We need an industrial servo motor for the small packaging and indexing machines our customers build: brushless AC, no brake, with a 2,000-line optical encoder and two flying leads. They run it from a 230 V three-phase drive. It has to give 1.35 N m continuously up to 3,600 rpm, 510 W from there to 4,500 rpm, and 3.8 N m for short bursts. The drive wants A, B, index and three commutation signals, all differential, on a 5 V supply. Figure on 20,000 motors a year.

It bolts to the common 60 mm face: 60 mm square, pilot 50 h7 and 3 mm high, four 5.5 mm holes on a 70 mm circle, with room for an M5 cap screw and its key. The shaft is 14 h6, plain, ends 30 mm from the face and has an M5 thread in its end. Behind the face there's 140 mm, and the lead outlets may stand up to 15 mm above the body. Keep it under 2 kg with leads. Belts pull sideways with 245 N at the middle of the shaft, and couplings push in with 68 N; the bearings should last 20,000 hours at top speed. It works indoors at 0 to 40 C, to IP43. The leads must reach a bulkhead 0.75 m away and end in the round plastic connectors our cable sets take: shell 13 with 9 ways for power, shell 17 with 28 ways for feedback. Someone will trip over them, so each has to take a 60 N pull.

We have turning, milling, grinding, presses, winding and a clean assembly room in house. Outside we can call on foundries of all kinds, forges, extruders, sheet metal and spring makers, powder metal, plastics and rubber moulders, printers, platers, board houses and the usual bearing and fastener dealers.

# The design

**Torque out of a 60 mm square**

The hard point is 1.35 N m at 3,600 rpm in 40 C air: full current and nearly full iron loss together. A stator of 56 mm leaves 2 mm of housing at the flats. With a 31 mm bore and a 53 mm core, the force on the rotor's skin is 1.35 / (2 × π × 0.0155² × 0.053) = 17 kPa, which a motor cooled through its flange can hold.

I take eight poles on twelve teeth, one coil to a tooth. A distributed winding would span 45 degrees, some 16 mm at mid-slot, and cross its neighbours at both ends. A tooth coil rises only 6.4 mm past the core.

At 4,500 rpm the field alternates at 4 × 75 = 300 Hz, so the sheets are 0.35 mm M270-35A. Sheets of 0.5 mm would double the eddy loss, which grows with thickness squared.

**Getting the copper in**

A one-piece stator needs a lane in each slot for the winding needle. A 2 mm lane takes about 8 of the 22.9 mm² that each coil side has, and copper loss rises by half. So I split the stator into a star of twelve teeth and a yoke ring. Each coil is wound on a mandrel over two moulded caps and two film liners, pushed on to its tooth from outside, and the yoke is pressed over the teeth. That fits 48 turns of 0.6 mm wire, 13.6 mm² of copper or 59%.

At about 0.49 N m per ampere hot, rated torque takes 2.75 A. I estimate 51 W lost in copper and 18 W in iron and bearings; at 1.3 K/W to the air, also an estimate, that is a 90 K rise against class F's 105 K. The needle-wound version would reach about 125 K. At top speed the winding induces 0.53 × 471 / √3 = 144 V, which leaves the 230 V drive room to push current.

The price is a bridge 0.5 mm thick between neighbouring teeth at the bore. It holds the star together, but leaks some flux.

**Rotor**

Sixteen N42SH magnets sit in two rows on sintered cores. Cogging repeats every 15 degrees (24 times a turn), so the rows are staggered by 7.5. Each magnet pulls outward with 0.0047 × 0.0135 × 471² = 14 N. Glue holds that cold; a glass-fibre wrap, 0.2 mm thick over the crowns, holds it hot at 3.4 MPa, of the hundreds it can bear. The air gap is 0.4 mm.

**A belt pulling ahead of the bearings**

The load acts 21.5 mm ahead of the front bearing's centre, and the bearings stand 78 mm apart. The front one carries 245 × 99.5 / 78 = 313 N, the rear one 68 N. A 14 mm shaft wants a 15 mm bore. A thin-section bearing of that bore, at about 2 kN, lasts some 1,000 hours at 4,500 rpm. A 6202, at 7.65 kN and an equivalent load near 320 N with the axial push, gives about 50,000.

The front bearing is fixed, by a collar and circlip on the shaft and by a sprung retainer in the housing. The rear 6000 floats under a wave washer, since the aluminium housing grows more than the shaft. Bending in the C45 shaft peaks at a nominal 17 MPa, in the relief groove where the rotor cores start.

**Four housings in a row**

One deep cast cup for flange and stator would need 2 degrees of draft inside, nearly 2 mm a side over the core's length, beside walls of 2 mm. So the frame is a sawn 6063 extrusion between two die-cast brackets, with a die-cast cover behind. Cast iron would turn about 0.33 kg of aluminium into 0.9 kg and break the 2 kg limit.

The core is shrunk into the frame with 0.06 to 0.1 mm of grip, of which a frame at 100 C gives up 0.05. Four M3 tie screws run from the rear bracket into 6.5 mm of thread in the front one. Peak torque is about 130 N at their radius. By friction that takes 220 N a screw, and tightening to 1 N m gives about 1.7 kN. The corners are relieved along the whole body for the mounting screws and key.

The shaft leaves through a radial gap that narrows to 0.5 mm. A lip seal would keep out more water, but would rub at 4,500 rpm and wear.

**An encoder that must not feel the shaft move**

On a 12.3 mm radius, 2,000 lines are 0.039 mm apart. Light within 2 degrees of parallel blurs them by 0.007 mm across a 0.1 mm gap, so the gap has to stay small.

With the disc on the motor shaft and the mask on the housing, 97 mm of steel against aluminium shifts the gap by 0.08 mm over 75 K. The 68 N push also overcomes the rear washer's 40 N and takes up the front bearing's play. So disc, mask, light and detector form one unit on two small preloaded bearings, which rides on the shaft's stub. A flat stainless spring stops it turning and lets it follow the shaft. The hub is turned to the magnets on live signals and locked by its screw; slots in the spring trim the rest.

**Two leads out of the roof**

Each lead passes a rubber grommet under a glass-filled nylon hood. Feet on the hoods limit the squeeze of the grommet's sole to 27%. A knot would stack two thicknesses of the 6.5 mm feedback lead between sole and roof, 0.8 + 13 + 1.6 = 15.4 mm and past the limit, so a flanged ferrule is crimped on each jacket, wider than the hood's notch. It pulls through a rubber collar on the hood's wall.

Power cores go down to a connection ring over the coil ends, and the earth core to its own screw. The signal cores keep a loop, so the cover lifts off with the plug still in.

**Building and reopening it**

At 20,000 a year, dies and moulds suit sheets, caps, hoods and castings. The wound star takes its yoke, its connection ring and resin; then the frame goes on at 150 C. The rotor goes into the front bracket and its retainer is screwed down, the stator is lowered over it on a fixture, and the rear bracket closes the row. The encoder is built aside and pushed on, and the cover closes over it. Its four screws give access to the encoder without disturbing the motor.

**Against the brief**

- Continuous torque and 510 W: to be tested; 15 K in hand by estimate. Peak 3.8 N m: to be tested, at about 8.6 A, more than in proportion because the iron starts to saturate.
- Mounting face and shaft: met, 60 mm square, pilot 49.99 by 3 mm, four 5.5 mm holes on 70, 5 mm for the screw head's 4.25 mm radius; shaft 13.995 by 30 mm, M5.
- Length: met, 123 of 140 mm. Outlets: met, 13.5 of 15 mm at the taller hood.
- Mass: about 1.7 kg with leads by estimate; to be weighed.
- Shaft loads: met, 3 × 17 = 51 MPa at a sharp notch, of about 250 in fatigue; the retainer's 300 N outdoes the 68 N push. Bearing life: fatigue met at about 50,000 hours against 20,000; grease life in a housing near 95 C to be tested. The 6202 and 6000 first need a hot-running grease named and its life worked out.
- Encoder signals: not met yet, and then to be tested over 0 to 40 C. The RS-422 drivers that make them differential aren't in the model yet; the main board must gain them. Its plug is rated at 105 C, only about 10 K above the housing; a hotter-rated one must replace it unless measurement confirms that.
- IP43: the shaft gap stops a 1 mm wire; spray is to be tested. Besides the open gap, the weak spot is the cover's sealing land, under 1 mm wide beside each tie-screw recess. If water enters, the gap needs a seal and the land more width.
- Lead reach: met, about 1.1 m for power and 0.9 m for feedback, against 0.75 m.
- 60 N pull: to be tested. The power ferrule bears on roughly 10 mm² of rubber, about 6 MPa; its flange should widen sideways, where the hood has room.
- Connectors: shells and ways as asked; the fit is to be tried on the cable sets.

Rotor inertia is about 0.3 kg cm². Solid cores keep the rotor simple, and very fast indexing pays for that.

design.py (build123d, millimetres) builds the pieces and their assembly, and ends with product, the parts list, where each made piece names the folder of its shop programs. Its other words: bodies: what moves as one, the first standing still; joins: how the copies of a body hold; joints: a tree, each at 0 in the pose drawn; cables: drawn only; order: each copy with the way it comes from, and how far; show: about six seconds of the product at work; stands: false if it is held, hung or bolted down; mounted: what a wall, door or bench holds; in_place: wound, tied or threaded where it sits; carries: the load of its use; yearly: how many are made in a year; spec: the ratings, loads, sizes and flows of such a product; drives: what moves each axis; tools: tool points with their payload. Part 1 of 2:

FILE: design.py
"""Brushless AC servo motor, 60 mm frame: 230 V, 1.35 N m, 4500 rpm, 8 poles, 2000-line optical encoder, two flying leads.

The motor's pieces are built about their own Z, which runs along the shaft toward the rear; their Y points up.
A name that ends in _AT is a station: a distance behind the flange's mounting face.
"""

import functools
import math

from build123d import *


# Body and flange
SIDE = 60
HALF = SIDE / 2
FLANGE_T, FLANGE_CORNER = 5.5, 3.5
FRAME_AT, REAR_AT, REAR_END_AT, LENGTH = 19, 77, 92, 123
FRAME_L, REAR_L = REAR_AT - FRAME_AT, REAR_END_AT - REAR_AT
RELIEF_R, EDGE_R = 5, 2  # the corner reliefs clear an M5 socket head and its key
MOUNT_PCD, MOUNT_D = 70, 5.5  # the common 60 mm servo flange: 4 x M5 on 70, pilot 50 h7
PILOT_D, PILOT_H = 49.99, 3
CENTRE_R, CENTRE_SINK, SHAFT_HOLE_D = 18, 0.5, 16
POCKET_R, POCKET_FLOOR, POCKET_RIB = (20, 23), 0.5, 7
TIE_PCD, TIE_ANGLE, TIE_LEAD_D, TIE_LEAD_H = 59, 32, 4.8, 5
DRAFT, CORE_DRAFT, STOCK = 1, 2, 0.5  # die castings: outside, inside, machining stock
LEAD_IN = 0.4

# Inside the housings
SEAT_D, SHOULDER_D, SPIGOT_PLAY, SPIGOT_H, ROOM_R = 56, 55, 0.03, 1.8, 26.6  # the frame's bore steps down at the front, where the core stops
FRONT_SPIGOT_D, REAR_SPIGOT_D = SHOULDER_D - SPIGOT_PLAY, SEAT_D - SPIGOT_PLAY
FRONT_BEARING, FRONT_BEARING_AT = (15, 21.4, 35, 11), 1  # 6202: bore, inner ring, outside, width
REAR_BEARING, REAR_BEARING_AT = (10, 15.1, 26, 8), 80.5  # 6000
RETAINER_AT = FRONT_BEARING_AT + FRONT_BEARING[3]
RETAINER_D, RETAINER_BORE, RETAINER_T, RETAINER_PCD = 50, 31, 1.2, 43
RETAINER_PULL = 0.2  # the outer ring stands proud: drawn down on the hub, the retainer springs on it with 300 to 1400 N; it is drawn flat
HUB_FACE_AT = RETAINER_AT - RETAINER_PULL
FRONT_WALL_AT, FRONT_FLOOR_AT, FRONT_HUB_R, FRONT_LEDGE_R = -0.8, 3.5, 20.3, 14.5
REAR_WALL_Z, REAR_WALL_R, REAR_KNEE_Z, REAR_HUB_R, REAR_HOLE_D = 12, 25, 7, 15.6, 19
REAR_WAVE, WAVE_H = (25.4, 20, 0.25), 1  # outside, bore, thickness; fitted height
REAR_SEAT_Z = REAR_BEARING_AT - REAR_AT
REAR_FLOOR_Z = REAR_SEAT_Z + REAR_BEARING[3] + WAVE_H
TIE_L, TIE_THREAD_L, TIE_SINK, TIE_HEAD_D, TIE_RELIEF = 80, 18, 3.5, 6, 4
RETAINER_THREAD, COVER_THREAD = (2.5, 7.5, 3, 6), (2.5, 5.4, 3, 4.4)  # blind threads: drill, its depth, thread, its depth
M3_CLEAR, M25_CLEAR, M2_CLEAR = 3.4, 2.9, 2.2
EARTH_R, EARTH_ANGLE, EARTH_Z, EARTH_POST_H, LUG_T, LUG_REACH, LUG_HEADING, LOCK_T = 20.5, 30, 11.5, 1, 0.8, 10, 138, 0.4
WINDOW_CORNER = 2

# Encoder cover
GASKET_T, GASKET_GAP, GASKET_INSET, GASKET_WEB = 1, 0.75, 0.2, 3.1
COVER_AT = REAR_END_AT + GASKET_GAP
COVER_L, COVER_WALL, COVER_EDGE = LENGTH - COVER_AT, 2, 1.5
COVER_PCD, COVER_ANGLE, COVER_BOSS_R, COVER_GRIP, COVER_SCREW_L = 55, 60, 4.8, 5, 10
STOP_D, STOP_SINK, STOP_BOSS_Z = 5.5, 0.8, 8  # a collar round each screw locates the cover and stops the gasket's squeeze at 25%
STOP_H, GASKET_HOLE = GASKET_GAP + STOP_SINK, STOP_D + 0.1
COVER_RIB_W, COVER_RIB_Y = 5.5, 24.5
COVER_HEAD_D = 6.5  # DIN 974-1 counterbore for M3, at its seat

# Stator, in two parts: a star of twelve teeth, and a yoke ring. Each coil is wound in layers on a mandrel, in its own insulation,
# and pushed on to its tooth from outside; then the yoke is pressed over the teeth's ends
# Winding: star, 48 turns of 0.6 mm a tooth (59% copper), 1.6 ohm a phase, 0.53 N m per A cold and 0.49 hot; 3.8 N m takes 8.6 A.
# At 1.35 N m and 3600 rpm it loses 51 W in copper and 18 W in iron and bearings: 90 K at 1.3 K/W, within class F's 105 K.
SLOTS, LAMINATIONS, LAMINATION_T, TURNS, WIRE_D = 12, 151, 0.35, 48, 0.6
STACK_PLAY = 0.15  # lets a coil's two caps pass over its tooth; the resin fills it
CORE_L = round(LAMINATIONS * LAMINATION_T + STACK_PLAY, 2)
SHOULDER_Z = 2.7  # leaves 1.5 mm of air between the end turns and earthed metal
CORE_AT = FRAME_AT + SHOULDER_Z
CORE_END_AT = CORE_AT + CORE_L
CORE_D, CORE_BORE = SEAT_D + 0.09, 31  # shrunk into an H6 seat: 0.06 to 0.1 tight, of which a frame at 100 C gives up 0.05
FRAME_CHANNEL, KEY_ANGLE, KEY_W, KEY_H, KEY_PLAY = 3.5, 58, 2, 0.7, 0.1  # the key clocks the phase leads to their window
TOOTH_W, TIP_R, YOKE_R, TOOTH_END, TOOTH_PRESS, TOOTH_CORNER = 4.2, 16.4, 25.3, 25.95, 0.01, 0.3
BRIDGE_T, BRIDGE_W = 0.5, 2.2  # thin bridges along the bore hold the teeth together and close the slots
HALF_PITCH = 180 / SLOTS
# Film wraps each side of a coil all round; its lap and its ends give 2.5 mm of creepage to the iron
LINER_T, LINER_BEND, LINER_LAP, LINER_PAST, LINER_PLAY = 0.2, 0.25, 3, 2.3, 0.03
LINER_L = CORE_L + 2 * LINER_PAST
SPOKE_H, FENCE_T, FENCE_W, FENCE_H, INSULATOR_H, POST_T = 2.7, 0.9, 7.8, 5, 6.8, 0.95
TAIL_AT = (22.8, 3)
RING_AT, RING_D, RING_BORE, RING_T, TAIL_HOLE = CORE_END_AT + INSULATOR_H, 52, 34, 1.6, 0.8
PHASE_R, PHASE_ANGLES, PHASE_HOLE = 19.3, (105, 90, 75), 1.3  # U, V, W

# Rotor: 8 poles in two staggered rows; the press takes each core by its ribs, and so sets the stagger
POLES, STAGGER, ROW_L = 8, 7.5, CORE_L / 2
ROTOR_CORE_D, ROTOR_BORE, RIB_W, RIB_H = 24, 14, 1, 0.6
MAGNET_T, MAGNET_EDGE, WRAP_D = 2.9, 2, 30.2

# Shaft
SHAFT_D, SHAFT_OUT = 13.995, 30  # 14 h6
END_THREAD, END_CENTRE_D = (4.2, 15, 5, 12), 7.5  # DIN 332 D centre, M5
JOURNAL_AT, COLLAR_D, NECK_D, NOSE_D, HUB_SEAT_D = -1.4, 19, 13, 9, 5.99
CLIP_D, CLIP_T, GROOVE_W, RELIEF_DEPTH = 14.3, 1, 1.1, 0.2  # DIN 471, 15 x 1
HUB_AT, SHAFT_END_AT, HUB_THREAD, HUB_CENTRE_D = 92.5, 100.8, (2.5, 10, 3, 8.5), 3.8

# Encoder: a unit on two preloaded bearings of its own, which rides on the shaft's stub. A flat spring keeps it from turning and stands it
# clear of the hot bracket, so the shaft's growth, end play and side play move the whole unit, and not the disc against its mask
ENCODER_BEARING, ENCODER_WAVE = (8, 9.8, 14, 4), (13.7, 11.2, 0.15)  # MR148ZZ
ENCODER_BEARINGS_AT = (HUB_AT, HUB_AT + ENCODER_BEARING[3] + WAVE_H)
LIP_AT, LIP_T, LIP_D, BOSS_D, BASE_SEAT_D = ENCODER_BEARINGS_AT[1] + ENCODER_BEARING[3], 1, 12.6, 17.6, ENCODER_BEARING[2] + 0.02
SPRING_AT, SPRING_T, SPRING_HALF, SPRING_ARM, SPRING_NECK, SPRING_CORNER, SPRING_ROOT, SPRING_SCREW_R = 95.5, 0.3, 17.5, 2, 6, 3, 0.8, 11.2
EAR_R, EAR_OUT, EAR_W, EAR_SWING, EAR_POST_H = 23.5, 26.5, 11, 6, SPRING_AT - REAR_END_AT
LAND_R, LAND_H, SPRING_BORE = 13.5, 0.8, BOSS_D + 0.1
BASE_AT, BASE_D, BASE_T, BASE_STEP_D, BASE_H, BASE_POST_H = SPRING_AT + SPRING_T + LAND_H, 41.4, 2.3, 38.4, 3.5, 4.5
HUB_D, HUB_BORE, HUB_NECK_D, HUB_L, HUB_FLATS, HUB_FLAT_L, HUB_SCREW_L, HUB_SCREW_SINK = 12, 6, 9, 22, 8, 2.5, 16, 5
# The light path. The lines are 0.039 apart; light parallel within 2 degrees blurs them by 0.007 over the gap.
TRACK_R, OPTICAL_GAP = 12.3, 0.1
MASK_AT, MASK_L, MASK_W, MASK_T, MASK_POST_X, MASK_POST_D = LIP_AT + LIP_T, 14, 5, 0.5, 5.5, 2.7
DISC_AT, DISC_D, DISC_BORE, DISC_T = MASK_AT + MASK_T + OPTICAL_GAP, 29, HUB_NECK_D + 0.05, 0.8
LED_D, LED_L, LED_FLANGE, LED_CLEAR, LED_PITCH, LED_HOLE = 4.7, 5.5, (5.4, 0.4), 0.5, 2.54, 0.7  # a TO-46 can with a lens
LED_STANDOFF, LED_LEAD_L = 0.3, 2.4  # the metal can is soldered clear of the board, whose two pads lie under it
LED_AT = DISC_AT + DISC_T + LED_CLEAR + LED_L
DETECTOR_AT, DETECTOR_T, DETECTOR_R, DETECTOR_BORE, DETECTOR_CHORD = BASE_AT + BASE_H, 1, 18.7, 18.6, 4
DETECTOR_SCREWS = [(-10.5, -7), (10.5, -7)]
ARRAY_W, ARRAY_H = 4, 1.2
HEADER_NETS = ["GND", "A", "B", "Z", "U", "V", "W", "LED", "+5V"]
HEADER_R, HEADER_ANGLE, HEADER_PINS, HEADER_PITCH, HEADER_HOLE = 16.7, 315, len(HEADER_NETS), 1.27, 0.65
HEADER_PIN_W, HEADER_PAST, HEADER_SOCKET_H, HEADER_ENTERS = 0.4, 0.5, 4.4, 3
HEADER_NOTCH = HEADER_PINS * HEADER_PITCH + 2
BOARD_AT, BOARD_D, BOARD_BORE, BOARD_T, BOARD_SCREW_R = LED_AT + LED_STANDOFF, BASE_D, HUB_NECK_D + 1, 1.6, 17.6
HOLDER_AT, HOLDER_WALL = BASE_AT + BASE_T, 1.45
HOLDER_H = BOARD_AT - HOLDER_AT
SOCKET_AT, SOCKET_WAYS, SOCKET_H, SOCKET_L, SOCKET_MOUTH, PLUG_BACK, PLUG_NOSE = (0, 12), 15, 4.5, 5.35, 3.5, 2.5, 4  # Molex Pico-Clasp, 1 mm pitch

# Outlet hoods. X runs from the outlet into the hood, Z up. Levels are (height, length, width); ribs are (x, width, height).
HOOD_WALL, SOLE_T, SOLE_GAP, EAR_D, GROMMET_RIB_T = 1.6, 1.1, 0.8, 6.8, 1.8
FOOT_D, NECK_SQUEEZE, LEAD_GRIP = 4.6, 0.2, 0.1  # a foot under each ear stops the sole's squeeze at 27%
# A ferrule is crimped on each jacket; its flange, wider than the hood's notch, bears through the grommet's collar on the hood's wall
GROMMET_END, FERRULE_L, FERRULE_T, FERRULE_GRIP, NECK_WALL = HOOD_WALL + 1.5, 3, 0.4, 0.2, 0.6
JACKET_IN = GROMMET_END + FERRULE_L + 0.4
POWER_HOOD = dict(at=70.5, levels=[(0, 19.5, 21), (4.8, 19.3, 20.2), (10.7, 17.6, 14.4)], ear=(13.2, 11.75), ear_h=4.8, flare=22, screw=10,
                  lead=6.2, axis=5.5, sleeve=(9.5, 9.8), flange=8.7, ribs=[(-4.1, 15, 10.7), (-7.4, 12.6, 10.1)], window=(14.9, 6.8, 13))
ENCODER_HOOD = dict(at=104.8, levels=[(0, 15.4, 13), (6, 15.2, 12.7), (12.7, 13.4, 12)], ear=(8, 9.3), ear_h=3, flare=5, screw=8,
                    lead=6.5, axis=6.6, sleeve=(9.3, 11), flange=9.2, ribs=[(-2.4, 11.6, 13), (-5, 10.4, 11.6)], window=(8, 8.6, 7.6))
ENCODER_OUTLET_Y = -0.8

# Round plastic connectors (AMP CPC style)
POWER_PLUG = dict(d=21, mouth=(-24.5, 67.5, 10.3), heading=33, rise=4, pitch=3.8, rows=(3, 3, 3), used=(0, 1, 2, 4), pin=1.6, lead=POWER_HOOD["lead"])
FEEDBACK_PLUG = dict(d=26, mouth=(-20.5, 37.5, 14), heading=29, rise=0, pitch=3, rows=(4, 5, 5, 5, 5, 4), used=tuple(range(5, 20)), pin=1, lead=ENCODER_HOOD["lead"])
INSERT_Z, SHELL_L, CLAMP_Z, CLAMP_END, BOOT_END, JACKET_END = (12, 20), 26, 18, 62, 90, 44
TIE_BAND_W, TIE_BAND_T, TIE_SPAN = 2.5, 1, 7

MOTOR = Location(Plane(origin=(0, 0, HALF), x_dir=(0, 1, 0), z_dir=(1, 0, 0)))
ON_BASE = (Align.CENTER, Align.CENTER, Align.MIN)
UNDER = (Align.CENTER, Align.CENTER, Align.MAX)


def slope(degrees):
    return math.tan(math.radians(degrees))


def turned(u, v, degrees):
    """The point (u, v), turned about the origin."""
    c, s = math.cos(math.radians(degrees)), math.sin(math.radians(degrees))
    return u * c - v * s, u * s + v * c


def circle_of(pcd, count, first=0):
    return [turned(pcd / 2, 0, first + k * 360 / count) for k in range(count)]


MOUNT_HOLES = circle_of(MOUNT_PCD, 4, 45)
TIE_HOLES = circle_of(TIE_PCD, 4, TIE_ANGLE)
RETAINER_HOLES = circle_of(RETAINER_PCD, 4, 45)
COVER_HOLES = circle_of(COVER_PCD, 4, COVER_ANGLE)
EAR_HOLES = circle_of(2 * EAR_R, 2)
BOARD_HOLES = circle_of(2 * BOARD_SCREW_R, 2)
SPRING_HOLES = circle_of(2 * SPRING_SCREW_R, 2, 90)
MASK_POSTS = [(side * MASK_POST_X, -TRACK_R) for side in (-1, 1)]
EARTH_HOLE = turned(EARTH_R, 0, EARTH_ANGLE)
PHASE_HOLES = [turned(PHASE_R, 0, angle) for angle in PHASE_ANGLES]
TAIL_HOLES = [[turned(TAIL_AT[0], side * TAIL_AT[1], k * 360 / SLOTS) for side in (-1, 1)] for k in range(SLOTS)]
HEADER_HOLES = [turned(HEADER_R, (k - (HEADER_PINS - 1) / 2) * HEADER_PITCH, HEADER_ANGLE) for k in range(HEADER_PINS)]
LED_HOLES = [(side * LED_PITCH / 2, -TRACK_R) for side in (-1, 1)]
# Holes in the top faces, as (across, along)
POWER_HOOD_HOLES = [(side * POWER_HOOD["ear"][1], POWER_HOOD["at"] + POWER_HOOD["ear"][0] - REAR_AT) for side in (-1, 1)]
ENCODER_HOOD_X, ENCODER_HOOD_Z = ENCODER_OUTLET_Y - ENCODER_HOOD["ear"][0], ENCODER_HOOD["at"] - COVER_AT
ENCODER_HOOD_HOLES = [(ENCODER_HOOD_X, ENCODER_HOOD_Z + side * ENCODER_HOOD["ear"][1]) for side in (-1, 1)]
# Windows for the leads, as (across, along, width, length)
POWER_WINDOW = (0, POWER_HOOD["at"] + POWER_HOOD["window"][0] - REAR_AT, *POWER_HOOD["window"][:0:-1])
ENCODER_WINDOW = (ENCODER_OUTLET_Y - ENCODER_HOOD["window"][0], ENCODER_HOOD_Z, *ENCODER_HOOD["window"][1:])
POWER_SEAT = (-16, 16, -STOCK, REAR_L)  # flat seats for the hoods: across from and to, along from and to
ENCODER_SEAT = (-16.5, 4.5, 0, 25.4)
TOP = Plane(origin=(0, HALF, 0), x_dir=(-1, 0, 0), z_dir=(0, 1, 0))


def on_top(holes):
    return [TOP.location * Pos(-across, along) for across, along in holes]


def outline(points, plane=Plane.XY):
    """A closed outline through (u, v) or (u, v, corner radius)."""
    with BuildSketch(plane) as sketch:
        Polygon(*[p[:2] for p in points], align=None)
        for radius in dict.fromkeys(p[2] for p in points if p[2:]):
            corners = sketch.vertices()
            fillet([min(corners, key=lambda corner: math.dist((corner.X, corner.Y), p[:2])) for p in points if p[2:] == (radius,)], radius)
    return sketch.sketch


def half_section(points):
    """An outline of (radius, z), to revolve about Z."""
    return outline(points, Plane.XZ)


def body_corners(inset=0):
    """The square with four relieved corners, as (x, y, corner radius)."""
    flat, notch = HALF - inset, MOUNT_HOLES[0][0] - RELIEF_R - inset
    edge = max(EDGE_R - inset, 1)
    corner = [(flat, notch, edge), (notch, notch, RELIEF_R + inset), (notch, flat, edge)]
    return [(*turned(x, y, 90 * k), r) for k in range(4) for x, y, r in corner]


def body_section(z=0, inset=0):
    return outline(body_corners(inset), Plane.XY.offset(z))


def sharp_corners(face):
    edges = face.outer_wire().order_edges()
    return [face.vertices().sort_by_distance(a @ 1)[0] for a, b in zip(edges, [*edges[1:], edges[0]]) if (a % 1).get_angle(b % 0) > 5]


def drafted(sketch, length, angle=DRAFT):
    """A sketch extruded along Z, narrowing by its draft."""
    with BuildPart() as part:
        extrude(sketch, amount=length)
        draft(part.faces().sort_by(Axis.Z)[1:-1], Plane.XY.offset(sketch.center().Z), angle)
    return part.part


def drilled(d, depth, thread, thread_depth):
    """A blind tapped hole from z = 0 down, with the drill's point."""
    mouth = [(0, 0), (thread / 2, 0), (thread / 2, -thread_depth), (d / 2, -thread_depth)]
    with BuildPart() as hole:
        revolve(half_section([*mouth, (d / 2, -depth), (0, -depth - d / 2 / slope(59))]), Axis.Z)
    return hole.part


def top_window(window):
    """A cored window in a top face, narrowing inward."""
    across, along, width, length = window
    with BuildPart() as part:
        with BuildSketch(TOP):
            with Locations((-across, along)):
                RectangleRounded(width, length, WINDOW_CORNER)
        extrude(amount=-7, taper=CORE_DRAFT)
    return part.part


def top_seat(seat, depth=1):
    x0, x1, z0, z1 = seat
    with BuildPart() as part:
        with Locations((x0, HALF - depth, z0)):
            Box(x1 - x0, depth, z1 - z0, align=Align.MIN)
    return part.part


# ---------------------------------------------------------------- housings

FRONT_NOSE = [(SHAFT_HOLE_D / 2, FRONT_WALL_AT), (SHAFT_HOLE_D / 2, CENTRE_SINK - PILOT_H), (CENTRE_R, CENTRE_SINK - PILOT_H), (CENTRE_R + CENTRE_SINK, -PILOT_H),
              (PILOT_D / 2 - LEAD_IN, -PILOT_H), (PILOT_D / 2, LEAD_IN - PILOT_H), (PILOT_D / 2, 0)]
FRONT_BORES = [(FRONT_LEDGE_R, FRONT_BEARING_AT), (FRONT_BEARING[2] / 2, FRONT_BEARING_AT), (FRONT_BEARING[2] / 2, HUB_FACE_AT - LEAD_IN),
               (FRONT_BEARING[2] / 2 + LEAD_IN, HUB_FACE_AT), (ROOM_R, HUB_FACE_AT), (ROOM_R, FRAME_AT + SPIGOT_H)]
FRONT_SPIGOT = [(FRONT_SPIGOT_D / 2 - LEAD_IN, FRAME_AT + SPIGOT_H), (FRONT_SPIGOT_D / 2, FRAME_AT + SPIGOT_H - LEAD_IN), (FRONT_SPIGOT_D / 2, FRAME_AT)]
BEYOND = 45


@functools.cache
def front_casting():
    top, hub_top, face = FRAME_AT + SPIGOT_H + STOCK, HUB_FACE_AT + STOCK, -PILOT_H - STOCK
    lean, seat_r = slope(CORE_DRAFT), FRONT_BEARING[2] / 2 - 0.3
    with BuildPart() as part:
        with BuildSketch(Plane.XY.offset(-STOCK)):
            RectangleRounded(SIDE, SIDE, FLANGE_CORNER)
        extrude(amount=FLANGE_T + STOCK, taper=DRAFT)
        add(drafted(body_section(FLANGE_T, (FLANGE_T + STOCK) * slope(DRAFT)), FRAME_AT + STOCK - FLANGE_T))
        revolve(half_section([(0, face), (PILOT_D / 2 + 0.4, face), (PILOT_D / 2 + 0.6, 0), (0, 0)]), Axis.Z)
        revolve(half_section([(0, FRAME_AT), (FRONT_SPIGOT_D / 2 + 0.7, FRAME_AT), (FRONT_SPIGOT_D / 2 + 0.5, top), (0, top)]), Axis.Z)
        # Room for the coil ends, cored down round the bearing hub
        wall_r = ROOM_R - 0.3
        revolve(half_section([(0, face), (SHAFT_HOLE_D / 2 - 0.6, face), (SHAFT_HOLE_D / 2 - 0.4, FRONT_WALL_AT), (FRONT_LEDGE_R - 0.2, FRONT_WALL_AT, 0.8),
                              (FRONT_LEDGE_R, FRONT_BEARING_AT + STOCK), (seat_r - 11 * lean, FRONT_BEARING_AT + STOCK, 0.8), (seat_r, hub_top), (FRONT_HUB_R, hub_top),
                              (FRONT_HUB_R + 0.5, FRONT_FLOOR_AT, 1), (wall_r - (top - FRONT_FLOOR_AT) * lean, FRONT_FLOOR_AT, 1), (wall_r, top), (0, top)]), Axis.Z, mode=Mode.SUBTRACT)
        # Ribs that take the retainer's screws
        with BuildSketch(Plane.XY.offset(FRONT_FLOOR_AT - 0.5)):
            with PolarLocations(23, 4, 45):
                Rectangle(8, POCKET_RIB)
        extrude(amount=hub_top - FRONT_FLOOR_AT + 0.5, taper=3)
        # Four arc pockets in the pilot
        with BuildPart(mode=Mode.SUBTRACT) as pockets:
            with BuildSketch(Plane.XY.offset(face)) as arcs:
                Circle(POCKET_R[1])
                Circle(POCKET_R[0], mode=Mode.SUBTRACT)
                for angle in (45, 135):
                    Rectangle(SIDE, POCKET_RIB, rotation=angle, mode=Mode.SUBTRACT)
                fillet(arcs.vertices(), 1.2)
            extrude(amount=POCKET_FLOOR - face, taper=5)
            fillet(pockets.edges().group_by(Axis.Z)[-1], 0.6)
        with Locations(*[(x, y, -STOCK) for x, y in TIE_HOLES]):
            Cone(TIE_LEAD_D / 2, TIE_LEAD_D / 2 - 0.4, TIE_LEAD_H + STOCK, align=ON_BASE, mode=Mode.SUBTRACT)
    return part.part


def make_front_bracket():
    with BuildPart() as part:
        add(front_casting())
        revolve(half_section([(0, FRONT_WALL_AT), *FRONT_NOSE, (BEYOND, 0), (BEYOND, -BEYOND), (0, -BEYOND)]), Axis.Z, mode=Mode.SUBTRACT)
        revolve(half_section([(0, FRONT_BEARING_AT), *FRONT_BORES[1:], *FRONT_SPIGOT, (BEYOND, FRAME_AT), (BEYOND, BEYOND), (0, BEYOND)]), Axis.Z, mode=Mode.SUBTRACT)
        with Locations(*[(x, y, FLANGE_T) for x, y in MOUNT_HOLES]):
            Hole(MOUNT_D / 2)
        with Locations(*[(x, y, FRAME_AT) for x, y in TIE_HOLES]):
            CounterBoreHole(1.5, M3_CLEAR / 2, TIE_RELIEF)
        with Locations(*[(x, y, HUB_FACE_AT) for x, y in RETAINER_HOLES]):
            add(drilled(*RETAINER_THREAD), mode=Mode.SUBTRACT)
    return part.part


def frame_section(bore):
    """The extrusion; the tie screws lie in channels that open into the bore"""
    with BuildSketch() as sketch:
        add(body_section())
        Circle(bore / 2, mode=Mode.SUBTRACT)
        with PolarLocations(TIE_PCD / 2 - 3, 4, TIE_ANGLE):
            SlotCenterToCenter(6, FRAME_CHANNEL, mode=Mode.SUBTRACT)
        with PolarLocations(SEAT_D / 2 - 1, 1, KEY_ANGLE):
            RectangleRounded(2 * (1 + KEY_H + 2 * KEY_PLAY), KEY_W + 2 * KEY_PLAY, 0.4, mode=Mode.SUBTRACT)
    return sketch.sketch


FRAME_BORES = [(SEAT_D / 2 + LEAD_IN, FRAME_L), (SEAT_D / 2, FRAME_L - LEAD_IN), (SEAT_D / 2, SHOULDER_Z), (SHOULDER_D / 2, SHOULDER_Z), (SHOULDER_D / 2, LEAD_IN), (SHOULDER_D / 2 + LEAD_IN, 0)]


def make_frame():
    with BuildPart() as part:
        extrude(frame_section(SHOULDER_D - 2 * STOCK), amount=FRAME_L)
        revolve(half_section([(0, FRAME_L), *FRAME_BORES, (0, 0)]), Axis.Z, mode=Mode.SUBTRACT)
    return part.part


REAR_SPIGOT = [(REAR_SPIGOT_D / 2 - LEAD_IN, -SPIGOT_H), (REAR_SPIGOT_D / 2, LEAD_IN - SPIGOT_H), (REAR_SPIGOT_D / 2, 0)]
REAR_BORES = [(REAR_BEARING[2] / 2 + LEAD_IN, REAR_SEAT_Z), (REAR_BEARING[2] / 2 + 0.01, REAR_SEAT_Z + LEAD_IN), (REAR_BEARING[2] / 2 + 0.01, REAR_FLOOR_Z),
              (REAR_HOLE_D / 2, REAR_FLOOR_Z), (REAR_HOLE_D / 2, REAR_L)]


@functools.cache
def rear_room():
    """What the core forms inside the rear bracket."""
    mouth, lean, seat_r = -SPIGOT_H - STOCK, slope(CORE_DRAFT), REAR_BEARING[2] / 2 - 0.3
    with BuildPart() as part:
        revolve(half_section([(0, mouth), (ROOM_R + 0.2, mouth), (ROOM_R + 0.2 - (REAR_KNEE_Z - mouth) * lean, REAR_KNEE_Z), (REAR_WALL_R, REAR_WALL_Z, 1), (REAR_HUB_R + 0.5, REAR_WALL_Z, 1),
                              (REAR_HUB_R, REAR_SEAT_Z), (seat_r, REAR_SEAT_Z), (seat_r - 0.4, REAR_FLOOR_Z - STOCK, 0.8), (REAR_HOLE_D / 2 - 0.3, REAR_FLOOR_Z - STOCK),
                              (REAR_HOLE_D / 2 - 0.5, REAR_L), (0, REAR_L)]), Axis.Z)
        # Bosses for the screws of cover and earth
        with Locations(*[(x, y, STOP_BOSS_Z) for x, y in COVER_HOLES], (*EARTH_HOLE, EARTH_Z)):
            Cone(3, 3.5, 5, align=ON_BASE, mode=Mode.SUBTRACT)
    return part.part


@functools.cache
def rear_casting():
    with BuildPart() as part:
        add(drafted(body_section(-STOCK), REAR_L + STOCK))
        add(top_seat(POWER_SEAT))
        revolve(half_section([(0, 0), (REAR_SPIGOT_D / 2 + 0.6, 0), (REAR_SPIGOT_D / 2 + 0.4, -SPIGOT_H - STOCK), (0, -SPIGOT_H - STOCK)]), Axis.Z)
        # Posts for the encoder's spring, and a pad that lengthens the earth screw's thread
        with Locations(*[(x, y, REAR_L) for x, y in EAR_HOLES]):
            Cone(3, 2.8, EAR_POST_H, align=ON_BASE)
        with Locations((*EARTH_HOLE, REAR_L)):
            Cone(3.1, 3, EARTH_POST_H, align=ON_BASE)
        # Seats for the cover's collars
        with Locations(*[(x, y, REAR_L) for x, y in COVER_HOLES]):
            Cone(STOP_D / 2 + 0.2, STOP_D / 2 + 0.3, STOP_SINK, align=UNDER, mode=Mode.SUBTRACT)
        add(rear_room(), mode=Mode.SUBTRACT)
        add(top_window(POWER_WINDOW), mode=Mode.SUBTRACT)
        with Locations(*[(x, y, REAR_L) for x, y in TIE_HOLES]):
            Cone(TIE_HEAD_D / 2 - 0.15, TIE_HEAD_D / 2 + 0.05, TIE_SINK, align=UNDER, mode=Mode.SUBTRACT)
    return part.part


def make_rear_bracket():
    with BuildPart() as part:
        add(rear_casting())
        revolve(half_section([(0, -SPIGOT_H), *REAR_SPIGOT, (BEYOND, 0), (BEYOND, -BEYOND), (0, -BEYOND)]), Axis.Z, mode=Mode.SUBTRACT)
        revolve(half_section([(0, REAR_SEAT_Z), *REAR_BORES, (0, REAR_L)]), Axis.Z, mode=Mode.SUBTRACT)
        with Locations(*TIE_HOLES):
            Hole(M3_CLEAR / 2)
        with Locations(*[(x, y, REAR_L - STOP_SINK) for x, y in COVER_HOLES]):
            add(drilled(*COVER_THREAD), mode=Mode.SUBTRACT)
        with Locations(*EAR_HOLES):
            Hole(1.25)
        with Locations(EARTH_HOLE):
            Hole(1.5)
        with Locations(*on_top(POWER_HOOD_HOLES)):
            Cylinder(1.25, 9, align=UNDER, mode=Mode.SUBTRACT)
    return part.part


@functools.cache
def cover_room():
    """What the core forms inside the cover."""
    with BuildSketch() as room:
        add(body_section(0, COVER_WALL))
        with Locations(*COVER_HOLES):
            Circle(COVER_BOSS_R, mode=Mode.SUBTRACT)
        # The rib that takes the hood's screws
        with Locations((ENCODER_HOOD_X, COVER_RIB_Y)):
            Rectangle(COVER_RIB_W, HALF, align=(Align.CENTER, Align.MIN), mode=Mode.SUBTRACT)
        # Each boss fills the corner behind it
        add(room.faces().sort_by(SortBy.AREA)[-1], mode=Mode.REPLACE)
        fillet(sharp_corners(room.face()), 1.4)
    with BuildPart() as part:
        add(drafted(room.sketch, COVER_L - COVER_WALL, 1.3))
        fillet(part.edges().group_by(Axis.Z)[-1], 0.6)
    return part.part


@functools.cache
def cover_casting():
    with BuildPart() as part:
        add(drafted(body_section(), COVER_L))
        fillet(part.edges().group_by(Axis.Z)[-1], COVER_EDGE - 0.2)
        add(top_seat(ENCODER_SEAT))
        add(cover_room(), mode=Mode.SUBTRACT)
        add(top_window(ENCODER_WINDOW), mode=Mode.SUBTRACT)
        with Locations(*COVER_HOLES):
            Cone(STOP_D / 2 - 0.04, STOP_D / 2, STOP_H, align=UNDER)
        with Locations(*[(x, y, COVER_GRIP) for x, y in COVER_HOLES]):
            Cone(COVER_HEAD_D / 2, COVER_HEAD_D / 2 + 0.6, COVER_L - COVER_GRIP, align=ON_BASE, mode=Mode.SUBTRACT)
            Cone(M3_CLEAR / 2 + 0.08, M3_CLEAR / 2, COVER_GRIP + STOP_H, align=UNDER, mode=Mode.SUBTRACT)
    return part.part


def make_encoder_cover():
    with BuildPart() as part:
        add(cover_casting())
        with Locations(*on_top(ENCODER_HOOD_HOLES)):
            Cylinder(1.25, 8, align=UNDER, mode=Mode.SUBTRACT)
    return part.part


def gasket_section():
    with BuildSketch() as window:
        add(body_section(0, GASKET_INSET + GASKET_WEB))
        with Locations(*COVER_HOLES):
            Circle(GASKET_HOLE / 2 + GASKET_WEB - 0.05, mode=Mode.SUBTRACT)
    with BuildSketch() as sketch:
        add(body_section(0, GASKET_INSET))
        add(window.sketch, mode=Mode.SUBTRACT)
        with Locations(*COVER_HOLES):
            Circle(GASKET_HOLE / 2, mode=Mode.SUBTRACT)
    return sketch.sketch


def make_cover_gasket():
    with BuildPart() as part:
        extrude(gasket_section(), amount=GASKET_T)
    return part.part


# ---------------------------------------------------------------- stator

def in_slot(r, beside=0):
    """A point at r along the middle of a slot and so far beside it, in the frame of the tooth on that side."""
    return turned(r, -beside, HALF_PITCH)


def on_shoe(beside):
    """Where the back of a tooth's shoe passes so far beside the middle of the slot."""
    return in_slot((TIP_R - beside * math.sin(math.radians(HALF_PITCH))) / math.cos(math.radians(HALF_PITCH)), beside)


def on_flank(r, beside=0):
    return math.sqrt(r * r - (TOOTH_W / 2 + beside) ** 2), TOOTH_W / 2 + beside


def mirrored(points):
    return [(p[0], -p[1], *p[2:]) for p in reversed(points)]


def round_the_stator(corners):
    return [(*turned(u, v, k * 360 / SLOTS), r) for k in range(SLOTS) for u, v, r in corners]


def star_corners():
    side = [(TOOTH_END + TOOTH_PRESS, TOOTH_W / 2, TOOTH_CORNER), (TIP_R, TOOTH_W / 2, 0.3), (*on_shoe(BRIDGE_W / 2 + 0.3), 0.3), (*in_slot(CORE_BORE / 2 + BRIDGE_T, BRIDGE_W / 2), 0.3)]
    return round_the_stator(mirrored(side) + side)


def make_lamination():
    """The star of teeth."""
    with BuildPart() as part:
        with BuildSketch():
            add(outline(star_corners()))
            Circle(CORE_BORE / 2, mode=Mode.SUBTRACT)
        extrude(amount=LAMINATION_T)
    return part.part


def yoke_window():
    """The backs of the slots, and a notch for each tooth's end."""
    side = [(TOOTH_END, TOOTH_W / 2, TOOTH_CORNER - 0.05), (*on_flank(YOKE_R), 0.25)]
    return round_the_stator([*mirrored(side), *side, (*in_slot(YOKE_R), 2)])


def yoke_blank():
    with BuildSketch() as sketch:
        Circle(CORE_D / 2)
        with PolarLocations(SEAT_D / 2, 1, KEY_ANGLE):
            RectangleRounded(2 * KEY_H, KEY_W, 0.3)
        with Locations(*TIE_HOLES):
            Circle(FRAME_CHANNEL / 2 + 0.1, mode=Mode.SUBTRACT)
    return sketch.sketch


def make_yoke_lamination():
    with BuildPart() as part:
        with BuildSketch():
            add(yoke_blank())
            add(outline(yoke_window()), mode=Mode.SUBTRACT)
        extrude(amount=LAMINATION_T)
    return part.part


LINER_BACK, LAP_BESIDE = YOKE_R - 0.05, 2 * LINER_PLAY + LINER_T
LAP_FROM = LINER_BACK - LINER_BEND - LINER_T - LINER_LAP


def liner_section():
    """The film's outer face runs down the middle of the slot, over shoe, flank and yoke, and back under its own end."""
    with BuildSketch() as sketch:
        with BuildLine():
            FilletPolyline(in_slot(LAP_FROM + LINER_LAP, LINER_PLAY), on_shoe(LINER_PLAY), (TIP_R, TOOTH_W / 2), on_flank(LINER_BACK), in_slot(LINER_BACK, LAP_BESIDE),
                           in_slot(LAP_FROM, LAP_BESIDE), radius=LINER_BEND + LINER_T)
            offset(amount=LINER_T, side=Side.RIGHT)
        make_face()
    return sketch.sketch


def make_slot_liner():
    with BuildPart() as part:
        extrude(liner_section(), amount=LINER_L / 2, both=True)
    return part.part


POST_END = TOOTH_END - 0.03  # the yoke's notch passes over the post


def make_end_insulator():
    """A cap for one end of a tooth: a hollow spoke under the end turns, a fence at the bore, and a post that carries the connection ring."""
    with BuildPart() as part:
        spoke = [(-TOOTH_W / 2, 0), (TOOTH_W / 2, 0), (TOOTH_W / 2, SPOKE_H, 0.4), (-TOOTH_W / 2, SPOKE_H, 0.4)]
        extrude(outline(spoke, Plane.YZ.offset(TIP_R - FENCE_T / 2)), amount=POST_END - POST_T / 2 - TIP_R + FENCE_T / 2)
        for back, thickness, width, height in ((TIP_R, FENCE_T, FENCE_W, FENCE_H), (POST_END, POST_T, TOOTH_W, INSULATOR_H)):
            with BuildSketch():
                with Locations((back - thickness / 2, 0)):
                    RectangleRounded(thickness, width, TOOTH_CORNER)
            extrude(amount=height, taper=0.55)
        with BuildSketch():
            with Locations(((TIP_R + POST_END - POST_T) / 2, 0)):
                RectangleRounded(POST_END - POST_T - TIP_R - 0.4, TOOTH_W - 2, 0.5)
        extrude(amount=SPOKE_H - 1.1, taper=2, mode=Mode.SUBTRACT)
    return part.part


def coil_section():
    """What the turns fill inside the film."""
    back, beside, lap, r = LINER_BACK - LINER_T, LINER_PLAY + LINER_T, LAP_BESIDE + LINER_T, WIRE_D / 2
    shoe = in_slot((TIP_R + LINER_T - beside * math.sin(math.radians(HALF_PITCH))) / math.cos(math.radians(HALF_PITCH)), beside)
    return outline([(TIP_R + LINER_T, TOOTH_W / 2 + LINER_T, r), (*on_flank(back - 0.02, LINER_T), r), (*in_slot(back - 0.02, lap), r), in_slot(LAP_FROM, lap), in_slot(LAP_FROM - WIRE_D, beside), (*shoe, r)])


def make_coil():
    corner = SPOKE_H - LINER_PAST
    round_the_end = Axis((0, TOOTH_W / 2 + LINER_T - corner, LINER_L / 2), (1, 0, 0))
    side = Pos(0, 0, LINER_L / 2) * coil_section()
    with BuildPart() as part:
        extrude(side, amount=-LINER_L / 2)
        revolve(side, round_the_end, 90)
        extrude(side.rotate(round_the_end, 90), amount=round_the_end.position.Y)
        mirror(about=Plane.XZ)
        mirror(about=Plane.XY)
        with Locations(*[(x, y, LINER_L / 2) for x, y in TAIL_HOLES[0]]):
            Cylinder(WIRE_D / 2, INSULATOR_H + RING_T - LINER_PAST + 0.6, align=ON_BASE)
    return part.part


def make_connection_ring():
    with BuildPart() as part:
        with BuildSketch():
            Circle(RING_D / 2)
            Circle(RING_BORE / 2, mode=Mode.SUBTRACT)
            with Locations(*[hole for pair in TAIL_HOLES for hole in pair]):
                Circle(TAIL_HOLE / 2, mode=Mode.SUBTRACT)
            with Locations(*PHASE_HOLES):
                Circle(PHASE_HOLE / 2, mode=Mode.SUBTRACT)
        extrude(amount=RING_T)
    return part.part


# ---------------------------------------------------------------- rotor

# The shaft's lands from the front: (diameter, to which station, ground)
SHAFT_LANDS = [(SHAFT_D, JOURNAL_AT, True), (FRONT_BEARING[0] + 0.006, RETAINER_AT, True), (COLLAR_D, CORE_AT, False), (ROTOR_BORE + 0.025, CORE_END_AT, True),
               (NECK_D, REAR_BEARING_AT, False), (REAR_BEARING[0] + 0.004, REAR_BEARING_AT + REAR_BEARING[3], True), (NOSE_D, HUB_AT, False), (HUB_SEAT_D, SHAFT_END_AT, True)]
# Its grooves: (root diameter, from which station); a relief at each ground shoulder, and the circlip's seat
SHAFT_GROOVES = [(SHAFT_D - 2 * RELIEF_DEPTH, JOURNAL_AT - GROOVE_W), (CLIP_D, FRONT_BEARING_AT - GROOVE_W), (FRONT_BEARING[0] - 2 * RELIEF_DEPTH, RETAINER_AT - GROOVE_W),
                 (ROTOR_BORE - 2 * RELIEF_DEPTH, CORE_AT), (REAR_BEARING[0] - 2 * RELIEF_DEPTH, REAR_BEARING_AT), (HUB_BORE - 2 * RELIEF_DEPTH, HUB_AT)]
SHAFT_CHAMFER = 0.3


def shaft_profile(stock=0):
    """(radius, z) from the front end to the rear end, with stock on the ground lands; each step has a chamfer."""
    points, start = [], -SHAFT_OUT
    for k, (d, end, ground) in enumerate(SHAFT_LANDS):
        r, more = d / 2, stock * ground
        rises, falls = k == 0 or SHAFT_LANDS[k - 1][0] < d, k == len(SHAFT_LANDS) - 1 or SHAFT_LANDS[k + 1][0] < d
        edge = 2 * SHAFT_CHAMFER if k == 0 else SHAFT_CHAMFER
        points += [(r - edge, start), (r + more, start + edge + more)] if rises else [(r + more, start)]
        points += [(r + more, end - edge - more), (r - edge, end)] if falls else [(r + more, end)]
        start = end
    return points


def make_shaft():
    with BuildPart() as part:
        revolve(half_section([(0, -SHAFT_OUT), *shaft_profile(), (0, SHAFT_END_AT)]), Axis.Z)
        for d, z in SHAFT_GROOVES:
            revolve(half_section([(d / 2, z), (COLLAR_D, z), (COLLAR_D, z + GROOVE_W), (d / 2, z + GROOVE_W)]), Axis.Z, mode=Mode.SUBTRACT)
        with Locations(Location((0, 0, -SHAFT_OUT), (180, 0, 0))):
            add(drilled(*END_THREAD), mode=Mode.SUBTRACT)
            Cone(0, END_CENTRE_D / 2, END_CENTRE_D / 2 / slope(30), align=UNDER, mode=Mode.SUBTRACT)
        with Locations((0, 0, SHAFT_END_AT)):
            add(drilled(*HUB_THREAD), mode=Mode.SUBTRACT)
            Cone(0, HUB_CENTRE_D / 2, HUB_CENTRE_D / 2 / slope(30), align=UNDER, mode=Mode.SUBTRACT)
    return part.part


def rotor_core_section():
    with BuildSketch() as sketch:
        Circle(ROTOR_CORE_D / 2)
        with PolarLocations(ROTOR_CORE_D / 2, POLES, 180 / POLES):
            RectangleRounded(2 * RIB_H, RIB_W, 0.25)
    return sketch.sketch


def rotor_core_bore(d):
    """The bore, with pressed lead-ins that end in a flat."""
    end = [(0, 0), (ROTOR_BORE / 2 + 0.1 + LEAD_IN, 0), (ROTOR_BORE / 2 + 0.1, LEAD_IN), (d / 2, LEAD_IN)]
    return half_section(end + [(r, ROW_L - z) for r, z in reversed(end)])


def make_rotor_core():
    with BuildPart() as part:
        extrude(rotor_core_section(), amount=ROW_L)
        revolve(rotor_core_bore(ROTOR_BORE), Axis.Z, mode=Mode.SUBTRACT)
    return part.part


def magnet_section():
    """A loaf: thick in the middle, thinner at the edges, for a sine-shaped field."""
    r, beside = ROTOR_CORE_D / 2, RIB_W / 2 + 0.12
    root = math.sqrt(r * r - beside * beside)
    inner, outer = turned(root, -beside, 180 / POLES), turned(root + MAGNET_EDGE, -beside, 180 / POLES)
    low_outer, low_inner = mirrored([inner, outer])
    with BuildSketch() as sketch:
        with BuildLine():
            ThreePointArc(low_outer, (r + MAGNET_T, 0), outer)
            Line(outer, inner)
            ThreePointArc(inner, (r, 0), low_inner)
            Line(low_inner, low_outer)
        make_face()
    return sketch.sketch


def make_magnet():
    with BuildPart() as part:
        extrude(magnet_section(), amount=ROW_L)
    return part.part


def make_magnet_wrap():
    with BuildPart() as part:
        for row in range(2):
            with BuildSketch(Plane.XY.offset(row * ROW_L)):
                Circle(WRAP_D / 2)
                Circle(ROTOR_CORE_D / 2 + RIB_H + 0.1, mode=Mode.SUBTRACT)
                with PolarLocations(0, POLES, row * STAGGER):
                    add(magnet_section(), mode=Mode.SUBTRACT)
            extrude(amount=ROW_L)
    return part.part


def ball_track(bearing, play=0):
    """The ring in which the balls run."""
    bore, _, outside, width = bearing
    with BuildPart() as part:
        with Locations((0, 0, width / 2)):
            Torus((bore + outside) / 4, 0.15 * (outside - bore) + play)
    return part.part


def make_inner_ring(bearing):
    bore, ring, outside, width = bearing
    with BuildPart() as part:
        Cylinder(ring / 2, width, align=ON_BASE)
        Hole(bore / 2)
        chamfer(part.edges().filter_by(GeomType.CIRCLE).sort_by(SortBy.RADIUS)[:2], min(0.3, (outside - bore) / 40))
        add(ball_track(bearing, 0.02), mode=Mode.SUBTRACT)
    return part.part


def make_outer_ring(bearing):
    """The outer ring with its balls and seals."""
    bore, ring, outside, width = bearing
    r0, r1, r2, edge = ring / 2 + 0.2, outside / 2 - min(2.4, 0.15 * (outside - bore)), outside / 2, min(0.3, (outside - bore) / 40)
    face = [(r0, 0.3), (r1, 0.3), (r1, 0), (r2 - edge, 0), (r2, edge)]
    with BuildPart() as part:
        revolve(half_section(face + [(r, width - z) for r, z in reversed(face)]), Axis.Z)
        add(ball_track(bearing))
    return part.part


def make_washer(outside, bore, thickness):
    with BuildPart() as part:
        Cylinder(outside / 2, thickness, align=ON_BASE)
        Hole(bore / 2)
    return part.part


def make_bearing_retainer():
    with BuildPart() as part:
        add(make_washer(RETAINER_D, RETAINER_BORE, RETAINER_T))
        with Locations(*RETAINER_HOLES):
            Hole(M3_CLEAR / 2)
    return part.part


def make_circlip():
    with BuildPart() as part:
        with BuildSketch():
            with Locations((0, -0.5)):
                Circle(8.85)
            with Locations((0, 8.6)):
                RectangleRounded(8.4, 4, 1.5)
            Circle(CLIP_D / 2, mode=Mode.SUBTRACT)
            Rectangle(1.6, 12, align=(Align.CENTER, Align.MIN), mode=Mode.SUBTRACT)
            with Locations((-2.4, 8.8), (2.4, 8.8)):
                Circle(0.85, mode=Mode.SUBTRACT)
        extrude(amount=CLIP_T)
    return part.part


WAVE_PRESS = 0.2


def make_wave_washer(outside, bore, thickness):
    """Three waves, drawn a little higher than their gap: they press the bearing in front of them forward."""
    swing = (WAVE_H + WAVE_PRESS - thickness) / 2
    rim = lambda d, first: Edge.make_spline([(*turned(d / 2, 0, a), swing * (1 - math.cos(math.radians(3 * a)))) for a in range(first, first + 181, 5)])
    with BuildPart() as part:
        for first in (0, 180):
            extrude(Face.make_surface_from_curves(rim(bore, first), rim(outside, first)), amount=thickness, dir=(0, 0, 1))
    return part.part


# ---------------------------------------------------------------- encoder

BOSS_Z, LIP_Z, MASK_Z = HUB_AT - BASE_AT, LIP_AT - BASE_AT, MASK_AT - BASE_AT
BASE_UNDER = [(BOSS_D / 2 - LEAD_IN, BOSS_Z), (BOSS_D / 2, BOSS_Z + LEAD_IN), (BOSS_D / 2, -LAND_H), (LAND_R, -LAND_H), (LAND_R, 0)]
BASE_BORES = [(BASE_SEAT_D / 2 + LEAD_IN, BOSS_Z), (BASE_SEAT_D / 2, BOSS_Z + LEAD_IN), (BASE_SEAT_D / 2, LIP_Z), (LIP_D / 2, LIP_Z), (LIP_D / 2, MASK_Z)]


@functools.cache
def base_casting():
    low, high, land, r = BOSS_Z - STOCK, MASK_Z + STOCK, -LAND_H - STOCK, BASE_D / 2
    ring_r, ring_top, seat_r = BASE_STEP_D / 2, BASE_H - 0.3, BASE_SEAT_D / 2 - 0.3
    with BuildPart() as part:
        # The bearing boss, the land for the spring, the plate, and a ring that centres the emitter holder
        revolve(half_section([(seat_r, low), (BOSS_D / 2 + 0.4, low), (BOSS_D / 2 + 0.6, land, 0.5), (LAND_R + 0.4, land), (LAND_R + 0.6, -STOCK), (r, -STOCK), (r - 0.15, BASE_T),
                              (ring_r, BASE_T), (ring_r - 0.15, ring_top), (ring_r - 1.2, ring_top), (ring_r - 1.4, BASE_T), (BOSS_D / 2 + 0.15, BASE_T, 0.5), (BOSS_D / 2 - 0.1, high),
                              (LIP_D / 2 - 0.5, high), (LIP_D / 2 - 0.4, LIP_Z - STOCK), (seat_r - 0.4, LIP_Z - STOCK)]), Axis.Z)
        # Bosses under the detector board and the holder; two posts that locate that board and carry the mask
        for places, root, tip, top in ((DETECTOR_SCREWS, 2.3, 2.1, BASE_H), (BOARD_HOLES, 2.3, 2.1, BASE_POST_H), (MASK_POSTS, MASK_POST_D / 2, MASK_POST_D / 2 - 0.2, high)):
            with Locations(*[(x, y, BASE_T) for x, y in places]):
                Cone(root, tip, top - BASE_T, align=ON_BASE)
        revolve(half_section([(ring_r, BASE_T), (r, BASE_T), (r, BASE_POST_H), (ring_r - 0.3, BASE_POST_H), (ring_r - 0.15, ring_top)]), Axis.Z, mode=Mode.SUBTRACT)
        # The ring is open under the header, clear of its soldered tails
        side = [(HEADER_NOTCH / 2, BASE_T), (HEADER_NOTCH / 2 + 0.2, BASE_H)]
        notch = outline(side + [(-v, z) for v, z in reversed(side)], Plane.YZ.rotated((0, 0, HEADER_ANGLE)).offset(HEADER_R - 1))
        extrude(notch, amount=r - HEADER_R, mode=Mode.SUBTRACT)
    return part.part

def make_encoder_base():
    """The lip that stops the rear bearing and the tops of the mask's posts are turned: they set the optical gap."""
    with BuildPart() as part:
        add(base_casting())
        revolve(half_section([(0, -BEYOND), (BEYOND, -BEYOND), (BEYOND, 0), *BASE_UNDER[::-1], *BASE_BORES, (BEYOND, MASK_Z), (BEYOND, BEYOND), (0, BEYOND)]), Axis.Z, mode=Mode.SUBTRACT)
        with Locations(*BOARD_HOLES, *DETECTOR_SCREWS, *SPRING_HOLES):
            Hole(1)
    return part.part


@functools.cache
def spring_section():
    """A square gimbal: two necks lead out to the ears and two in to the ring, so that it gives every way but round the shaft."""
    inside = SPRING_HALF - SPRING_ARM
    with BuildSketch() as windows:
        RectangleRounded(2 * inside, 2 * inside, SPRING_CORNER - SPRING_ARM)
        Circle(LAND_R, mode=Mode.SUBTRACT)
        Rectangle(SPRING_NECK, 2 * SPRING_HALF, mode=Mode.SUBTRACT)
        fillet([corner for window in windows.faces() for corner in sharp_corners(window)], SPRING_ROOT)
    with BuildSketch() as sketch:
        RectangleRounded(2 * SPRING_HALF, 2 * SPRING_HALF, SPRING_CORNER)
        Rectangle(2 * EAR_R, SPRING_NECK)
        with PolarLocations(EAR_R, 2):
            RectangleRounded(2 * (EAR_OUT - EAR_R), EAR_W, 1.5)
        fillet(sharp_corners(sketch.face()), SPRING_ROOT)
        add(windows.sketch, mode=Mode.SUBTRACT)
        Circle(SPRING_BORE / 2, mode=Mode.SUBTRACT)
        with Locations(*SPRING_HOLES):
            Circle(M2_CLEAR / 2, mode=Mode.SUBTRACT)
        # Slots for the fine setting of the commutation
        with PolarLocations(0, 2):
            SlotArc(Edge.make_circle(EAR_R, start_angle=-EAR_SWING, end_angle=EAR_SWING), M25_CLEAR, mode=Mode.SUBTRACT)
    return sketch.sketch


def make_encoder_spring():
    with BuildPart() as part:
        extrude(spring_section(), amount=SPRING_T)
    return part.part


HUB_STEP, HUB_EDGE, HUB_JOURNAL_D, HUB_JOURNAL_L = DISC_AT - HUB_AT, 0.2, ENCODER_BEARING[0] + 0.004, LIP_AT - HUB_AT
HUB_DRILL_D, HUB_DRILL_L, HUB_REAM_L = HUB_BORE - 0.2, 10, 9
HUB_FRONT = [(HUB_JOURNAL_D / 2 - HUB_EDGE, 0), (HUB_JOURNAL_D / 2, HUB_EDGE), (HUB_JOURNAL_D / 2, HUB_JOURNAL_L), (ENCODER_BEARING[1] / 2, HUB_JOURNAL_L),
             (ENCODER_BEARING[1] / 2, HUB_JOURNAL_L + 0.5), (HUB_D / 2, HUB_JOURNAL_L + 0.5)]
HUB_REAR = [(HUB_D / 2, HUB_STEP), (HUB_NECK_D / 2, HUB_STEP), (HUB_NECK_D / 2, HUB_L - 0.3), (HUB_NECK_D / 2 - 0.3, HUB_L)]


def make_disc_hub():
    """The encoder's hollow shaft. Its neck pilots the disc and passes the main board; by its flats it is turned to the magnets and held while its screw is tightened."""
    cone = (HUB_DRILL_D - M3_CLEAR) / 2 / slope(59)
    inside = [(HUB_BORE / 2, HUB_L), (HUB_BORE / 2, HUB_L - HUB_SCREW_SINK), (M3_CLEAR / 2, HUB_L - HUB_SCREW_SINK), (M3_CLEAR / 2, HUB_DRILL_L + cone), (HUB_DRILL_D / 2, HUB_DRILL_L),
              (HUB_DRILL_D / 2, HUB_REAM_L), (HUB_BORE / 2, HUB_REAM_L), (HUB_BORE / 2, HUB_EDGE), (HUB_BORE / 2 + HUB_EDGE, 0)]
    with BuildPart() as part:
        revolve(half_section([*HUB_FRONT, *HUB_REAR, *inside]), Axis.Z)
        with Locations((0, 0, HUB_L)), PolarLocations(HUB_FLATS / 2, 2):
            Box(HUB_NECK_D, HUB_NECK_D, HUB_FLAT_L, align=(Align.MIN, Align.CENTER, Align.MAX), mode=Mode.SUBTRACT)
    return part.part


def detector_section():
    with BuildSketch() as sketch:
        Circle(DETECTOR_R)
        Circle(DETECTOR_BORE / 2, mode=Mode.SUBTRACT)
        with Locations((0, -DETECTOR_CHORD)):
            Rectangle(SIDE, SIDE, align=(Align.CENTER, Align.MIN), mode=Mode.SUBTRACT)
        fillet(sketch.vertices().group_by(Axis.Y)[-1], 1)
    return sketch.sketch


def make_detector_board():
    with BuildPart() as part:
        extrude(detector_section(), amount=DETECTOR_T)
        for holes, d in ((DETECTOR_SCREWS, M2_CLEAR), (MASK_POSTS, MASK_POST_D), (HEADER_HOLES, HEADER_HOLE)):
            with Locations(*holes):
                Hole(d / 2)
    return part.part


def make_main_board():
    with BuildPart() as part:
        Cylinder(BOARD_D / 2, BOARD_T, align=ON_BASE)
        Hole(BOARD_BORE / 2)
        for holes, d in ((BOARD_HOLES, M2_CLEAR), (HEADER_HOLES, HEADER_HOLE), (LED_HOLES, LED_HOLE)):
            with Locations(*holes):
                Hole(d / 2)
    return part.part


def make_emitter_holder():
    """A dust ring that carries the main board, with an arm whose bore holds the LED square to the disc."""
    r, lean, post, seat = BOARD_D / 2, HOLDER_H * slope(DRAFT), BOARD_AT - BASE_AT - BASE_POST_H, LED_L - 1
    with BuildPart() as part:
        revolve(half_section([(r - HOLDER_WALL, HOLDER_H), (r, HOLDER_H), (r - lean, 0), (r - HOLDER_WALL + lean, 0)]), Axis.Z)
        with Locations(*[(x, y, HOLDER_H) for x, y in BOARD_HOLES]):
            Cone(2.15, 2.35, post, align=UNDER)
            Cone(M2_CLEAR / 2 + 0.15, M2_CLEAR / 2, post, align=UNDER, mode=Mode.SUBTRACT)
        with BuildSketch(Plane.XY.offset(HOLDER_H)):
            with Locations((0, -TRACK_R)):
                Rectangle(5, r - TRACK_R - 1, align=(Align.CENTER, Align.MAX))
        extrude(amount=-HOLDER_WALL, taper=1)
        with Locations((0, -TRACK_R, HOLDER_H)):
            Cone(3.7, 3.8, seat, align=UNDER)
            Cone(LED_D / 2 + 0.06, LED_D / 2 + 0.01, seat, align=UNDER, mode=Mode.SUBTRACT)
            Cone(LED_FLANGE[0] / 2 + 0.05, LED_FLANGE[0] / 2 + 0.1, LED_STANDOFF + LED_FLANGE[1], align=UNDER, mode=Mode.SUBTRACT)
    return part.part


def make_led():
    (flange, flange_t), r, can = LED_FLANGE, LED_D / 2, LED_L - 1.1
    with BuildPart() as part:
        with BuildSketch(Plane.XZ):
            with BuildLine():
                Polyline((0, LED_L), (0, 0), (flange / 2, 0), (flange / 2, flange_t), (r, flange_t), (r, can), (r - 0.3, can))
                TangentArc((0, LED_L), (r - 0.3, can), tangent=(1, 0))
            make_face()
        revolve(axis=Axis.Z)
        with GridLocations(LED_PITCH, 0, 2, 1):
            Cylinder(0.225, LED_LEAD_L, align=UNDER)
    return part.part


def make_plate(width, length, thickness):
    with BuildPart() as part:
        Box(width, length, thickness, align=ON_BASE)
    return part.part


def make_header():
    with BuildPart() as part:
        Box(2, HEADER_PINS * HEADER_PITCH, 1, align=ON_BASE)
        with GridLocations(0, HEADER_PITCH, 1, HEADER_PINS):
            Box(HEADER_PIN_W, HEADER_PIN_W, 1, align=ON_BASE, mode=Mode.SUBTRACT)
    return part.part


def make_header_pin():
    return make_plate(HEADER_PIN_W, HEADER_PIN_W, BOARD_AT - HEADER_SOCKET_H + HEADER_ENTERS - DETECTOR_AT + HEADER_PAST)


def make_header_socket():
    """It hangs under the main board, which so plugs on to the detector board's pins."""
    with BuildPart() as part:
        Box(2, HEADER_PINS * HEADER_PITCH + 0.4, HEADER_SOCKET_H, align=UNDER)
        with GridLocations(0, HEADER_PITCH, 1, HEADER_PINS):
            Box(HEADER_PIN_W, HEADER_PIN_W, BOARD_T + HEADER_PAST, align=ON_BASE)
        with Locations((0, 0, -HEADER_SOCKET_H)), GridLocations(0, HEADER_PITCH, 1, HEADER_PINS):
            Box(HEADER_PIN_W, HEADER_PIN_W, HEADER_ENTERS + 0.8, align=ON_BASE, mode=Mode.SUBTRACT)
    return part.part


LATCH_W, LATCH_H, LATCH_AT, SOCKET_WALL = 4, 0.35, SOCKET_MOUTH - 1.2, 0.5


def plug_nose(play=0):
    """The keyed nose of the encoder plug, which points to -Y."""
    w, low, high = SOCKET_WAYS / 2 + 0.2 - play, SOCKET_WALL + play, SOCKET_H - SOCKET_WALL - play
    corners = [(-w, low), (w, low), (w, high - 0.6), (w - 0.6, high), (0.6 - w, high), (-w, high - 0.6)]
    return outline(corners, Plane.XZ.offset(-SOCKET_MOUTH))
